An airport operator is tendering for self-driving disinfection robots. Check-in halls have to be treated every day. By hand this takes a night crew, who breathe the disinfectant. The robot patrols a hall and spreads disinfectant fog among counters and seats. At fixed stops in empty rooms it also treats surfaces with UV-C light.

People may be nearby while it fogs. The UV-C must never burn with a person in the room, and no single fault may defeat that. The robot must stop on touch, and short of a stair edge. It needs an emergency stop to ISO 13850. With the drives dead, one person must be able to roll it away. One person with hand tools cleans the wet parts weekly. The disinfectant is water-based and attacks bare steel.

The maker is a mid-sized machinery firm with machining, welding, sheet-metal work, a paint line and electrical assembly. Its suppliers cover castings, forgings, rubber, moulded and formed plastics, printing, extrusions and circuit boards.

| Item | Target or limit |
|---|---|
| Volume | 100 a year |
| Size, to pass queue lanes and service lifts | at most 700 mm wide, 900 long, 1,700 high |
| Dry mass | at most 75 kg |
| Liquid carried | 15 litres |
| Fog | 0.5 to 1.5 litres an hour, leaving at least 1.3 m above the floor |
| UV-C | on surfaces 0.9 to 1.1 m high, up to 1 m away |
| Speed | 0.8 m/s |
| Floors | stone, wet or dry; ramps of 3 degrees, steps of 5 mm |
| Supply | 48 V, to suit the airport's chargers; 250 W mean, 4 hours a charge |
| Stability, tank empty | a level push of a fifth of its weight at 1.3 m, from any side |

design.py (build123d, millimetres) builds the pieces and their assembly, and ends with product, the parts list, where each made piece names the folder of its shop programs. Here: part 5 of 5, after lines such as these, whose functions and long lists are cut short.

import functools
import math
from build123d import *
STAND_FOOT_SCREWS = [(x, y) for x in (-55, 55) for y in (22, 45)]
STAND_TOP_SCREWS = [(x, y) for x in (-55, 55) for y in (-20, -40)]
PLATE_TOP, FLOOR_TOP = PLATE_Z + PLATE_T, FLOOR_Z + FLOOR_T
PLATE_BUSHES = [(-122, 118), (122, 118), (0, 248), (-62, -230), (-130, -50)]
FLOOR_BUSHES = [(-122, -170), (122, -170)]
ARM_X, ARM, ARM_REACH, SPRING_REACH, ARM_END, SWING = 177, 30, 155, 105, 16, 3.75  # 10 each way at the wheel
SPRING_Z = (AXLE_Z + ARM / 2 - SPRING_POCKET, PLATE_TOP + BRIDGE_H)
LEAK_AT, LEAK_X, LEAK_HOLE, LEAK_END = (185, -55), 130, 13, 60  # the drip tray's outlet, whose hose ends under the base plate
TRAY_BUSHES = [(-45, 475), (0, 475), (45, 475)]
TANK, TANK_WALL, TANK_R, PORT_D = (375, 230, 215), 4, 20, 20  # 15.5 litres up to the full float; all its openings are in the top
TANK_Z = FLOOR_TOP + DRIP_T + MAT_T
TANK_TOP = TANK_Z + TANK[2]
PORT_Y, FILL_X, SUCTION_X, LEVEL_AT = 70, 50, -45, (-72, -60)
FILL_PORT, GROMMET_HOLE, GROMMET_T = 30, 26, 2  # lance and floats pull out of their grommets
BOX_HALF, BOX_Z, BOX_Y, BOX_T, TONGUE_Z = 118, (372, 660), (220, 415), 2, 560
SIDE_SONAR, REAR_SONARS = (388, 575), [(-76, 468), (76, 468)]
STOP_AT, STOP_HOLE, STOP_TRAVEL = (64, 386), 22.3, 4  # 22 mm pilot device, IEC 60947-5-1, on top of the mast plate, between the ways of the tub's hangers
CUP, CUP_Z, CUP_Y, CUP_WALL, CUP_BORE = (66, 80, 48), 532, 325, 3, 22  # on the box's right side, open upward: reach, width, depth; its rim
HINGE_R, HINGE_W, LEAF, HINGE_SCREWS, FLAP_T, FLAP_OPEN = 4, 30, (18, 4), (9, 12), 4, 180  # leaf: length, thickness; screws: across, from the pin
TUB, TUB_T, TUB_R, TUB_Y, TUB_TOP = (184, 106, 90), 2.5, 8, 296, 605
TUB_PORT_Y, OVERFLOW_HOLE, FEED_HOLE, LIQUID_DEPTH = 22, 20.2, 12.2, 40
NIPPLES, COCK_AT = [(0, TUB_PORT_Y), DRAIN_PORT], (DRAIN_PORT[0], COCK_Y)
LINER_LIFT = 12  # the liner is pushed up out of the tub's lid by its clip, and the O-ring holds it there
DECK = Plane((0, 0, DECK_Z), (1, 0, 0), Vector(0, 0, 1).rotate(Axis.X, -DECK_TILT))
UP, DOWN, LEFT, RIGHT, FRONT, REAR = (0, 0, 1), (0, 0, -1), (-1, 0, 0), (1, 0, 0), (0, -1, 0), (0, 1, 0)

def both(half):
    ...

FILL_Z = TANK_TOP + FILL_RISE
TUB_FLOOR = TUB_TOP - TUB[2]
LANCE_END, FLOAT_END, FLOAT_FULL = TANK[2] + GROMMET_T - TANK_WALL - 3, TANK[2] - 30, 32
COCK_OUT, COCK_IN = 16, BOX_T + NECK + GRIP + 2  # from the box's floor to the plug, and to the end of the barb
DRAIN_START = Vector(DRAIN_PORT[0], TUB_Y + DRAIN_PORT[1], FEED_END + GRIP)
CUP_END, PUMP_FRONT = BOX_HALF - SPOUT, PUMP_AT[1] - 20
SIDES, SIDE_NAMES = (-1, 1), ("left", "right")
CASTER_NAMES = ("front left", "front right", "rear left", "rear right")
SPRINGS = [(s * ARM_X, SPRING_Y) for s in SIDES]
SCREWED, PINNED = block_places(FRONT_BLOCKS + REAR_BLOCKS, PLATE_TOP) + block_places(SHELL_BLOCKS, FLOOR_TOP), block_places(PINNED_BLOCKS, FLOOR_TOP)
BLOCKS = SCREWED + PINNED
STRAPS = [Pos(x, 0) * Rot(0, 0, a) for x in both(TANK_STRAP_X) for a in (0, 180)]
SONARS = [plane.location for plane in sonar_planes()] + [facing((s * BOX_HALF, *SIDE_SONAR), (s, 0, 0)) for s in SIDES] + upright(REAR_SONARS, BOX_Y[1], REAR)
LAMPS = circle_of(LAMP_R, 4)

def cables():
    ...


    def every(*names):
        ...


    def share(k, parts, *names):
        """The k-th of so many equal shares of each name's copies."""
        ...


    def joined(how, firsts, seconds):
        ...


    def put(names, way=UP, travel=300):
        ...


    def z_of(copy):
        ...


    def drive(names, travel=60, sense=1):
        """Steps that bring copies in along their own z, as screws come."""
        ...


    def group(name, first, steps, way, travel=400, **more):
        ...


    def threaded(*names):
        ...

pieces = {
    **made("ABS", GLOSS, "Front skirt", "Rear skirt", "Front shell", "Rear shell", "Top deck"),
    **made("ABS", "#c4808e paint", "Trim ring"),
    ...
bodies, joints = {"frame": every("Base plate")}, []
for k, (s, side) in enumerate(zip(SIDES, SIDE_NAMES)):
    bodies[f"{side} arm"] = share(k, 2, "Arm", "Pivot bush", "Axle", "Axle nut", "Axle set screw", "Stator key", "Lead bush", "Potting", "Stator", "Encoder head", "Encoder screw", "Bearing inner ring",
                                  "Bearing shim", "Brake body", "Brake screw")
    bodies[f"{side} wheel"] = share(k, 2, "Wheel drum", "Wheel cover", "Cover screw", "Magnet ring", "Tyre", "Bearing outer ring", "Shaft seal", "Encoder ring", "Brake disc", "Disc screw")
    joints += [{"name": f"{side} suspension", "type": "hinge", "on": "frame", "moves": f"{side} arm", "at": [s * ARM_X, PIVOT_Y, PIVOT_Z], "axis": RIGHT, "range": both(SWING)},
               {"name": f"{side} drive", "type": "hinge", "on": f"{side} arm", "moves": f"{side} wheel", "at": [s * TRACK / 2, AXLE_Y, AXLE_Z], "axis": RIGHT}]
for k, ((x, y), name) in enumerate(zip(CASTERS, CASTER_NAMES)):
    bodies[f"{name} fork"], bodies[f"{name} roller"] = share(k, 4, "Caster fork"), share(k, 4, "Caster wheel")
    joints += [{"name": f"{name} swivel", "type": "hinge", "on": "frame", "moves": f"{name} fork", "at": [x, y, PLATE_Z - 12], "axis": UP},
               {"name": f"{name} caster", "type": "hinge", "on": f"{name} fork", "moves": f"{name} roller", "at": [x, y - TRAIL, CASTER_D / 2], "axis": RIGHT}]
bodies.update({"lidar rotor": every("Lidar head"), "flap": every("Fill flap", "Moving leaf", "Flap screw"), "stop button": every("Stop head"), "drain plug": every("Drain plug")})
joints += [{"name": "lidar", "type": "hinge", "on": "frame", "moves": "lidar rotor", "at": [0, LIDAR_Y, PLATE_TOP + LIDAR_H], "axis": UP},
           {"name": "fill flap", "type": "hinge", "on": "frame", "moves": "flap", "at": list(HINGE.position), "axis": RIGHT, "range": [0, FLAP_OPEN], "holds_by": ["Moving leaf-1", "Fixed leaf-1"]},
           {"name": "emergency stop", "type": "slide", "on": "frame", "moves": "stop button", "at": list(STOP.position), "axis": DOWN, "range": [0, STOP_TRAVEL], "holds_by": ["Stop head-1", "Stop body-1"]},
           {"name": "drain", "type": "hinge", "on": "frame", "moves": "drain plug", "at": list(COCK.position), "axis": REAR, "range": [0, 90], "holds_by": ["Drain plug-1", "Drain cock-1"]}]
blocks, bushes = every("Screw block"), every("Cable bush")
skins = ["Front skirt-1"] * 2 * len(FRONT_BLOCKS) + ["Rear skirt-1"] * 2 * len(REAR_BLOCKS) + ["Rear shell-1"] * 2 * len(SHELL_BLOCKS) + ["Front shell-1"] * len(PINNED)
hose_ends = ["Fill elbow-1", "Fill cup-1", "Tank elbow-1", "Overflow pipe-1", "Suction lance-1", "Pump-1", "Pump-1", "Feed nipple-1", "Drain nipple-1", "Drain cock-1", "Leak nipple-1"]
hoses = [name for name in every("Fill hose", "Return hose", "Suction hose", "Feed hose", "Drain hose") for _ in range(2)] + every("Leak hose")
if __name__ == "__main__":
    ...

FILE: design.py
    joins = [
        *joined("press", bushes, ["Base plate-1"] * len(PLATE_BUSHES) + ["Tank deck-1"] * len(FLOOR_BUSHES) + ["Board tray-1"] * len(TRAY_BUSHES) + ["Top plate-1", "Deck plate-1"]),  # all cable bushes snap in by barbs
        *joined("press", every("Stator key", "Stator", "Lead bush"), every("Axle", "Axle", "Axle")),  # the stator is a light fit, and its key takes the torque
        *joined("press", every("Wire bush"), ["Socket plate-1"] * len(LAMPS) + ["Socket plate-2"] * len(LAMPS)),
        *joined("glue", every("Potting"), every("Axle")),
        *joined("press", every("Bearing inner ring"), ["Axle-1", "Axle-1", "Axle-2", "Axle-2"]),  # they stand still under the load, and are only a push fit
        *joined("press", every("Bearing outer ring"), ["Wheel cover-1", "Wheel drum-1", "Wheel cover-2", "Wheel drum-2"]),
        *joined("press", every("Shaft seal"), every("Wheel cover")),
        *joined("glue", every("Encoder ring", "Magnet ring", "Tyre"), every("Wheel cover", "Wheel drum", "Wheel drum")),
        *joined("press", every("Pivot bush"), ["Arm-1", "Arm-1", "Arm-2", "Arm-2"]),
        *joined("glue", blocks, skins),  # methacrylate
        *joined("press", every("Block insert"), blocks),  # knurled, and melted in
        *joined("glue", every("Shell pin"), blocks[len(SCREWED):]),
        *joined("press", every("Pivot dowel"), ["Base plate-1"]),
        *joined("press", every("Post key"), ["Tank deck-1"]),
        *joined("press", every("Box dowel"), every("Long post")[1::2]),
        *joined("glue", every("Head shim", "Thermostat", "Tank mat"), ["Head stand-1"] * len(STAND_TOP_SCREWS) + ["Heat sink-1", "Drip tray-1"]),
        ["Battery plug-1", "Battery-1", "press"],  # its contacts grip, and it latches
        *joined("glue", every("Bumper", "Floor light"), ["Front skirt-1"]),
        *joined("glue", every("Front belt", "Pointer", "Light drum", "Ring tape"), ["Front shell-1"]),
        *joined("glue", every("Rear belt", "Rear bumper", "Drum seal", "Shroud seal"), ["Rear shell-1", "Rear skirt-1", "Light drum-1", "Sink shroud-1"]),
        *joined("glue", every("Trim ring"), ["Ring tape-1"]),
        *joined("glue", every("Camera bezel", "Camera window"), ["Top deck-1", "Camera bezel-1"]),
        *joined("glue", every("Sonar ring"), ["Top deck-1"] * 2 + every("Left box side", "Right box side") + ["Box back-1"] * len(REAR_SONARS)),  # silicone
        *joined("press", every("Tray standoff"), ["Board tray-1"]),  # standoffs and nuts in sheet are clinched: the sheet flows into their grooves
        *joined("press", every("Light standoff"), ["Head stand-1"]),
        *joined("press", every("Atomiser standoff"), ["Left box side-1"]),
        *[join for k, side in enumerate(every("Left box side", "Right box side")) for join in joined("press", share(k, 2, "Flange nut", "Mast plate nut"), [side])],
        *joined("press", every("Box front nut"), ["Box front-1"]),
        *joined("press", every("Cup nut"), ["Right box side-1"]),
        *joined("press", every("Stand nut"), ["Top plate-1"] * len(STAND_FOOT_SCREWS) + ["Head stand-1"] * len(STAND_TOP_SCREWS)),
        *joined("glue", every("Strap pad"), every("Tank strap", "Battery strap")),
        *joined("weld", every("Tank neck", "Fill elbow", "Tank elbow"), ["Tank-1"]),  # spin welds
        *joined("press", every("Tank grommet"), ["Tank-1"]),
        *joined("press", every("Suction lance", "Tank level switch"), every("Tank grommet")),
        *joined("glue", every("Splash guard", "Tub level switch"), ["Tub lid-1"]),  # PVC solvent cement
        *joined("press", every("Liner seal", "Fog liner"), ["Tub lid-1", "Liner seal-1"]),
        *joined("press", hoses, hose_ends),
        *joined("clamp", every("Fill clip", "Wide clip", "Thin clip"), hoses),
        *joined("glue", every("Speaker", "Intake filter", "Box edge"), ["Box back-1"]),
        *joined("clamp", every("Mast foot", "Liner clip"), every("Pole", "Fog liner")),
        ["Bung-1", "Fill cup-1", "press"],
        *joined("glue", every("Nozzle arm"), ["Nozzle hub-1"]),
        *joined("press", every("Hub insert", "Hub O-ring"), ["Nozzle hub-1"]),  # the inserts are melted in, and the O-ring is squeezed in its groove
    ]

    def drive_module(k):
        side, out, own = SIDE_NAMES[k], Vector(SIDES[k], 0, 0), lambda *names: share(k, 2, *names)
        inner, outer = ([a, b] for a, b in zip(own("Bearing inner ring"), own("Bearing outer ring")))
        return group(f"{side} drive module", own("Axle"), [
            put(own("Stator key", "Lead bush"), UP, 30),
            *group(f"{side} stator", own("Stator"), [put(own("Encoder head"), -out, 40), *drive(own("Encoder screw"))], out, 80),
            *group(f"{side} cover", own("Wheel cover"), [put(own("Shaft seal"), out, 40), put(inner, out, 40), put(own("Encoder ring"), out, 20),
                                                          put(own("Brake body", "Brake disc"), -out, 40), *drive(own("Disc screw"))], -out, 110),
            put(own("Bearing shim"), out, 30),
            *group(f"{side} drum", own("Wheel drum"), [put(outer, -out, 70), put(own("Magnet ring"), -out, 50), put(own("Tyre"), out, 70)], out, 80),
            *drive(own("Cover screw")), {"put": own("Potting"), "in_place": "poured"},
            *group(f"{side} swing arm", own("Arm"), drive(own("Pivot bush"), 20), -out, 60),
            *drive(own("Axle nut"), 20), *drive(own("Axle set screw")), *drive(own("Brake screw")),
            put(own("Pivot block"), DOWN, 120), put(own("Pivot pin"), -out, 90), put(own("Pin clip"), DOWN, 30)], DOWN, 200)

    def bridge(k, carried):
        return group(f"bridge {k + 1}", share(k, 7, "Bridge"), [*drive(carried, 70), *drive(share(k, 7, "Crown screw"), 80)], z_of(f"Bridge-{k + 1}"), 200)

    def with_blocks(skin):
        steps = []
        for copy, insert, owner in zip(blocks, every("Block insert", "Shell pin"), skins):
            if owner == skin:
                steps += group(copy.lower(), [copy], drive([insert], 30), Plane(BLOCKS[blocks.index(copy)]).x_dir * -1, 40)
        return steps

    def socket_plate(k, holders):
        return [*drive(holders, 40), *drive(share(k, 2, "Holder nut", "Wire bush"), 30)]

    def sonar(*numbers):
        return drive([copy for k in numbers for copy in share(k, len(SONARS), "Sonar ring", "Sonar")], 30)

    def padded(straps, pads):
        return [step for strap, pad in zip(straps, pads) for step in group(strap.lower(), [strap], [put([pad], DOWN, 30)], UP)]

    post_screws, panel, pads = [share(k, 4, "Post screw") for k in range(4)], every("Panel nut"), every("Strap pad")
    stand_nuts, wide, thin = [share(k, 2, "Stand nut") for k in range(2)], every("Wide clip"), every("Thin clip")
    plate_bushes, deck_bushes, tray_bushes, top_bush, head_bush = [[b for b, host, _ in joins if b in bushes and host == f"{name}-1"] for name in ("Base plate", "Tank deck", "Board tray", "Top plate", "Deck plate")]
    # The bare base plate lies upside down while the running gear goes on: the springs stand in their bridges, and the drive modules on their dowels.
    # In service the battery and the drive modules come out from below, on a stand. The fog chamber and its pump come out behind the control panel,
    # as they go in: with the liner pushed up, three hoses and the leads unplugged, and the screws of hangers and pump undone;
    # boards, fuses and the tank's cap lie under the head and the front shell, which are undone from above; the lamps leave their sprung holders.
    # The screws of wheels, arms, casters, posts and mast get medium thread locker; the axle nuts are tightened to 20 Nm, and the pinch screws of the mast to 4.
    # The screws and hangers of the fog chamber's lid bear on PVC, and are tightened to 0.25 Nm.
    # Hoses are bent onto their barbs, the O-ring is folded into its groove, the rear bumper is bent round its skirt, and belt and tapes are stuck on from the roll
    order = [
        {"put": every("Base plate")},
        *drive(plate_bushes), *bridge(0, ["Bump stop-1"]), *bridge(1, ["Bump stop-2"]), *drive("Bridge bolt", 100),
        *drive("Pivot dowel"), *drive("Drop sensor"), put("Spring", DOWN, 200), *drive_module(0), *drive_module(1), *drive("Pivot screw", 100),
        *bridge(2, ["Droop stop-1"]), *bridge(3, ["Droop stop-2"]), *drive("Bridge nut", 100),
        *bridge(4, ["Beacon-1"]), *[step for k in range(2) for step in bridge(5 + k, share(k, 2, "Contact body", "Contact shoe"))], *drive("Hanger screw", 100),
        put("Short post"), *drive(post_screws[0], 100), put(every("Lidar base", "Lidar head")), *drive("Lidar screw"),
        *[put(share(k, 4, "Caster plate", "Caster fork", "Caster wheel"), DOWN, 120) for k in range(4)], *drive("Caster screw", 120),
        put("Tip stop", DOWN, 120), *drive("Tip stop screw"),
        *padded(every("Battery strap"), pads[len(STRAPS):]), *drive("Battery screw", 100), put("Motor driver"), *drive("Driver screw"),
        *drive("Liner spacer"), put("Slot liner"), *drive("Liner screw"),
        *group("rear skirt", every("Rear skirt"), [*with_blocks("Rear skirt-1"), *drive("Dock sensor"), *drive("Dock sensor nut", 30), {"put": every("Rear bumper"), "in_place": "wound"}], UP, 200),
        *group("tank deck", every("Tank deck"), [
            put("Post key", UP, 30), put("Long post", UP, 50), *drive(post_screws[1]), *drive(deck_bushes),
            *[step for k in range(2) for step in group(f"front drop sensor {k + 1}", share(k, 2, "Sensor bracket"), [put(share(k, 2, "Front drop sensor"), DOWN, 50), *drive(share(k, 2, "Sensor screw"))], DOWN, 50)],
            *drive("Sensor bracket screw"), put("Drip tray", UP, 400), *drive("Drip tray screw"), *drive("Leak nipple"), *drive("Leak nut"), put("Tank mat", UP, 400)], UP, 100),
        *drive(post_screws[2]),
        *group("tank", every("Tank"), [put(every("Tank neck", "Fill elbow", "Tank elbow", "Tank grommet"), UP, 50),
                                       put(every("Suction lance", "Tank level switch"), UP, 240), put("Tank cap", UP, 50)], UP, 550),
        *threaded("Leak hose"), {"put": thin[6:], "in_place": "opened"},
        *group("front skirt", every("Front skirt"), [*with_blocks("Front skirt-1"), put("Floor light", REAR, 100), put("Bumper", FRONT, 100)], FRONT, 150),
        *drive("Skirt screw", 100),
        *padded(every("Tank strap"), pads), *drive("Strap screw", 300), *drive("Strap bolt"), *drive("Strap nut"),
        put(every("Computer", "Service converter", "Lamp converter", "Ballast"), UP, 400), *drive("Case screw"),
        put(every("Slot nut", "Small slot nut"), UP, 340), *drive("Box dowel"),
        *group("top plate", every("Top plate"), [*drive(stand_nuts[0], 15), *drive(top_bush), *drive("Shell mount")], UP, 50), *drive(post_screws[3]),
        *group("rear shell", every("Rear shell"), [*with_blocks("Rear shell-1"), *drive(every("Lamp socket", "Lamp plug")), *drive(panel[4:], 30), put("Rear belt", REAR, 200)], REAR, 200),
        *drive("Shell screw", 170),
        *group("back box", every("Mast plate"), [
            *group("front", every("Box front"), drive("Box front nut", 15), DOWN, 30), *drive("Box front screw"),
            *group("left side", every("Left box side"), [
                *drive(share(0, 2, "Flange nut", "Mast plate nut"), 10), *drive("Atomiser standoff", 20, -1), *sonar(2),
                *group("atomiser", every("Atomiser board"), [*drive("Heat sink"), *drive("Sink screw"), put("Thermostat", UP, 30), *drive("Sink fan"), *drive("Sink fan screw"),
                                                             put("Sink shroud", REAR, 170), *drive("Shroud screw"), put("Shroud seal", REAR, 20)], RIGHT, 60),
                *drive("Atomiser screw")], LEFT, 60),
            *group("right side", every("Right box side"), [
                *drive(share(1, 2, "Flange nut", "Mast plate nut") + every("Cup nut"), 10), *sonar(3),
                *group("filler", every("Fill cup"), [
                    put("Bung", UP, 80), *group("flap", every("Fill flap"), [put(every("Fixed leaf", "Moving leaf"), UP, 30), *drive("Flap screw")], UP, 30), *drive("Hinge screw")], RIGHT, 60),
                *drive("Cup screw", 90)], RIGHT, 60),
            *drive("Mast plate screw"), put("Box floor", DOWN, 30), *drive("Box floor screw"), put(every("Drain cock", "Drain plug"), DOWN, 60), *drive("Drain nut")], REAR, 250),
        *drive("Box post screw", 290), *threaded("Fill hose"), {"put": every("Fill clip"), "in_place": "opened"},
        *drive(every("Stop body", "Stop head")), *drive("Stop nut", 40),
        put("Mast foot", UP, 50), *drive("Foot screw"), put("Pole", UP, 80), *drive("Pinch screw"),
        *group("lamp cage", every("Reflector"), [
            *group("lower plate", ["Socket plate-1"], socket_plate(0, "Lower holder"), DOWN, 50), *drive(share(0, 2, "Cap spacer")),
            *[put(share(k, 4, "Lamp", "Lower lamp pin", "Upper lamp pin"), UP, 540) for k in range(4)],
            *group("upper plate", ["Socket plate-2"], socket_plate(1, every("Upper holder", "Holder plunger")), UP, 50), *drive(share(1, 2, "Cap spacer")),
            *drive(every("Lower cap", "Upper cap")), *drive("Cap screw"), *drive("Gland")], UP, 750),
        *drive("Collar set screw"),
        *group("nozzle head", every("Nozzle hub"), [*threaded("Hub O-ring"), *drive("Hub insert"), *drive("Nozzle arm"), put("Fog liner", DOWN, 100)], UP, 850), *drive("Hub set screw"),
        {"put": every("Liner clip"), "in_place": "opened"},

        *group("fog chamber", every("Fog tub"), [
            *drive(every("Piezo head", "Overflow pipe", "Feed nipple", "Drain nipple"), 140), *drive(every("Piezo nut", "Overflow nut", "Feed nut")),
            put("Tub frame", DOWN, 150), put("Tub gasket", UP, 20), put("Gasket limiter", UP, 20),
            *group("lid", every("Tub lid"), [put("Splash guard", DOWN, 20), *drive("Liner seal", 20), *drive("Tub level switch", 130), put("Fan", UP, 60), *drive("Fan screw")], UP, 100),
            *drive("Lid screw"), *drive("Tub hanger"), put("Feed hose", DOWN, 30), put("Pump", DOWN, 30), {"put": thin[2:4], "in_place": "opened"}], REAR, 250,
               aside={copy: [0, 0, LINER_LIFT] for copy in every("Fog liner", "Liner clip")}),
        *drive("Tub hanger screw"), *drive("Pump screw", 30), *threaded("Return hose", "Suction hose", "Drain hose"), {"put": wide + thin[:2] + thin[4:6], "in_place": "opened"},
        *group("control panel", every("Box back"), [
            put("Screen", FRONT, 30), *drive("Screen screw"), *drive(every("Reset button", "Main switch", "Charge socket", "Brake release button")), *drive(panel[:4]), *sonar(4, 5),
            put(every("Speaker", "Intake filter"), FRONT, 50), put("Box edge", REAR, 30)], REAR, 100),
        *drive("Box back screw"),
        *group("board tray", every("Board tray"), [*drive("Tray standoff", 20, -1), *drive(tray_bushes)], FRONT, 200), *drive("Tray screw"),
        put(every("Power board", "Control board"), FRONT, 150), *drive("Board screw"), *drive("Splash spacer"), put("Splash cover", FRONT, 150), *drive("Splash screw"),
        *group("head stand", every("Head stand"), [*drive(stand_nuts[1], 15), *drive("Light standoff", 30, -1), *drive("Light board"), *drive("Light board screw"), *drive("Head shim")], UP, 50), *drive("Stand screw", 160),
        *group("front shell", every("Front shell"), [*with_blocks("Front shell-1"), *drive("Pointer", 20), put("Light drum", UP, 50),
                                                     *[{"put": every(name), "in_place": "wound"} for name in ("Front belt", "Ring tape", "Drum seal")], put("Trim ring", UP, 150)], UP, 600),
        *drive("Shell top screw", 170),
        *group("visor", every("Deck plate"), [*group("camera", every("Camera bracket"), [*drive("Camera"), *drive("Camera screw")], DECK.z_dir, 30), *drive("Camera bracket screw"),
                                              *drive("Presence radar"), *drive("Radar screw"), *drive("Deck spacer"), *drive(head_bush),
                                              put("Visor", -DECK.z_dir, 50), *drive("Visor washer", 150), *drive("Visor screw", 150)], UP, 200),
        *drive("Head washer"), *drive("Head screw"),
        *group("top deck", every("Top deck"), [put("Camera bezel", DECK.y_dir, 40), *drive("Camera window", 30), *sonar(0, 1), *drive("Antenna"), *drive("Antenna nut")], DECK.z_dir, 80),
        *drive("Deck screw"),
        *group("battery", every("Battery tray"), [put("Battery", UP, 100)], DOWN, 200), *drive("Battery nut", 100), put("Battery plug", LEFT, 15),
    ]

    swivels = {f"{name} swivel": 180 for name in CASTER_NAMES}
    product = {
        "name": "Airport disinfection robot",
        "yearly": 100,
        "pieces": pieces,
        "bodies": bodies,
        "joins": joins,
        "joints": joints,
        "stops": [{"joint": f"{side} suspension", "at": at, "between": [f"Arm-{k + 1}", f"{stop}-{k + 1}"]} for k, side in enumerate(SIDE_NAMES) for at, stop in zip(both(SWING), ("Droop stop", "Bump stop"))]
                 + [{"joint": "fill flap", "at": 0, "between": ["Fill flap-1", "Fill cup-1"]}, {"joint": "fill flap", "at": FLAP_OPEN, "between": ["Moving leaf-1", "Fixed leaf-1"]}]
                 + [{"joint": "emergency stop", "at": STOP_TRAVEL, "between": ["Stop head-1", "Stop body-1"]}],
        "springs": [{"copy": f"Spring-{k + 1}", "from": ["frame", [*at, SPRING_Z[1]]], "to": [f"{side} arm", [*at, SPRING_Z[0]]]} for k, (at, side) in enumerate(zip(SPRINGS, SIDE_NAMES))],
        "drives": [*[{"joint": f"{side} drive", "by": share(k, 2, "Stator", "Magnet ring"), "rated": 5, "peak": 12, "speed": 540, "brake": True} for k, side in enumerate(SIDE_NAMES)],
                   {"joint": "lidar", "by": ["Lidar base-1", "Lidar head-1"], "rated": 0.02, "peak": 0.04, "speed": 3600}],
        "tools": [{"on": "Tank-1", "at": [0, 0, TANK_Z + TANK[2] / 2], "payload_kg": 15}],
        "rolls": {"along": FRONT, "wheels": [[f"{side} drive", f"Tyre-{k + 1}"] for k, side in enumerate(SIDE_NAMES)] + [[f"{name} caster", f"Caster wheel-{k + 1}"] for k, name in enumerate(CASTER_NAMES)]},
        # Rails
        #   48 V, 20 A fuse: battery - power board. Dock contacts and socket charge it at 5 A, through 30 A diodes and a 7.5 A fuse, and are dead otherwise.
        #   48 V release, 1 A, ahead of key, stop and main fuse: while the panel's yellow button is held, it opens both brakes through the driver's
        #       release input, and the robot rolls by hand. The controller shuts down with a tenth of the charge left, which is 11 hours of this.
        #   48 V on, 2 A: a transistor, whose gate the key switch pulls. It feeds the service converter and the stop circuit.
        #   48 V run, 20 A: two power relays in series. Each contact of the stop button has its own latch, power relay and torque-off line; the second
        #       also opens the precharge. Only the reset button starts them, and the controller lets nothing run if it finds the two at odds or one stuck.
        #       They feed the motor driver (2 x 4 A; it limits both together to 12 A), the lamp relay (2.5 A) and the atomiser board (3 A).
        #       Lamps and atomiser never run together.
        #   24 V, 5 A: lamp relay - lamp converter - two ballasts - socket on the shell - lamp cable - a wire to each of eight holders. The relay's
        #       coil runs through one contact of all four radars, and the converter's enable line through the other, so that a person, a dead radar
        #       or a cut wire puts the lamps out twice over; the controller reads both back. The radars need a still room: the lamps burn at
        #       fixed stops, and are off while the robot drives.
        #   12 V, 5.3 A at most: service converter - control board, with a 5 A blade fuse for computer, screen, lidar and sensors (3.1 A)
        #       and another for lights, pump and fans (2.2 A).
        # Each stator has a phase cable, and each encoder a signal cable, from the motor driver through its axle; each brake has a lead
        # from the driver too, and shuts when the run rail drops. Both bumpers and the box's edges pull the driver's quick-stop input and tell the
        # controller, which can back the robot off. The control board speaks CAN to driver, computer, battery, sonars and dock sensor;
        # switches pump, fans, lights, atomiser (through the heat sink's thermostat), lamp relay and lamp converter; and reads drop sensors, level
        # switches, the radars' loop, and the power board's six status lines. The speaker calls out when the tank is full, and the
        # pump runs backward to empty the fog chamber after a round. Lidar, camera, antenna, screen and speaker plug into the computer.
        "cables": cables(),
        "order": order,
        "show": [{"move": {"fill flap": 170}, "seconds": 0.6},
                 {"move": {"fill flap": 0, "lidar": 360}, "light": True, "seconds": 0.6},
                 {"move": {"roll": -100, "lidar": 1080}, "seconds": 1},
                 {"move": {**swivels, "lidar": 1620}, "seconds": 0.8},
                 {"move": {"roll": 300, "lidar": 2520, "left suspension": 1.9, "right suspension": 1.9}, "seconds": 1.4},
                 {"move": {"roll": 900, "lidar": 3600, "left suspension": 0, "right suspension": 0}, "seconds": 1.6}],
        "carries": [{"on": ["Tank-1"], "newtons": 150}],
        # Fogging takes 144 W, the service rail 60, drives and brakes 45: 1000 of the pack's 1150 Wh in four hours. The lamps take 115 W in its place, with the robot parked.
        "spec": {"size": [651, 767, 1472], "grams": 60000, "volts": 48, "watts": 250, "run_hours": 4,
                 "flows": [{"of": "water", "bar": 0.01, "in": [CUP_END + 5, CUP_Y, FILL_Z], "out": [FILL_X, PORT_Y, TANK_TOP], "bore": 18},
                           {"of": "water", "bar": 0.05, "in": [SUCTION_X, PORT_Y, TANK_TOP + GROMMET_T - LANCE_END + 5], "out": [0, TUB_Y + TUB_PORT_Y, TUB_FLOOR], "bore": 4},
                           {"of": "water", "bar": 0.01, "in": [0, TUB_Y - TUB_PORT_Y, TUB_FLOOR + LIQUID_DEPTH - 5], "out": [0, PORT_Y, TANK_TOP], "bore": 10},
                           {"of": "water", "bar": 0.01, "in": [*LEAK_AT, FLOOR_TOP], "out": [LEAK_X, LEAK_AT[1], LEAK_END + 5], "bore": 5},
                           {"of": "water", "bar": 0.02, "in": [DRAIN_START.X, DRAIN_START.Y, TUB_FLOOR], "out": [*COCK_AT, BOX_Z[0] - COCK_OUT - 22], "open": {"drain": 90}, "shut": {"drain": 0}, "bore": 4}]},
    }
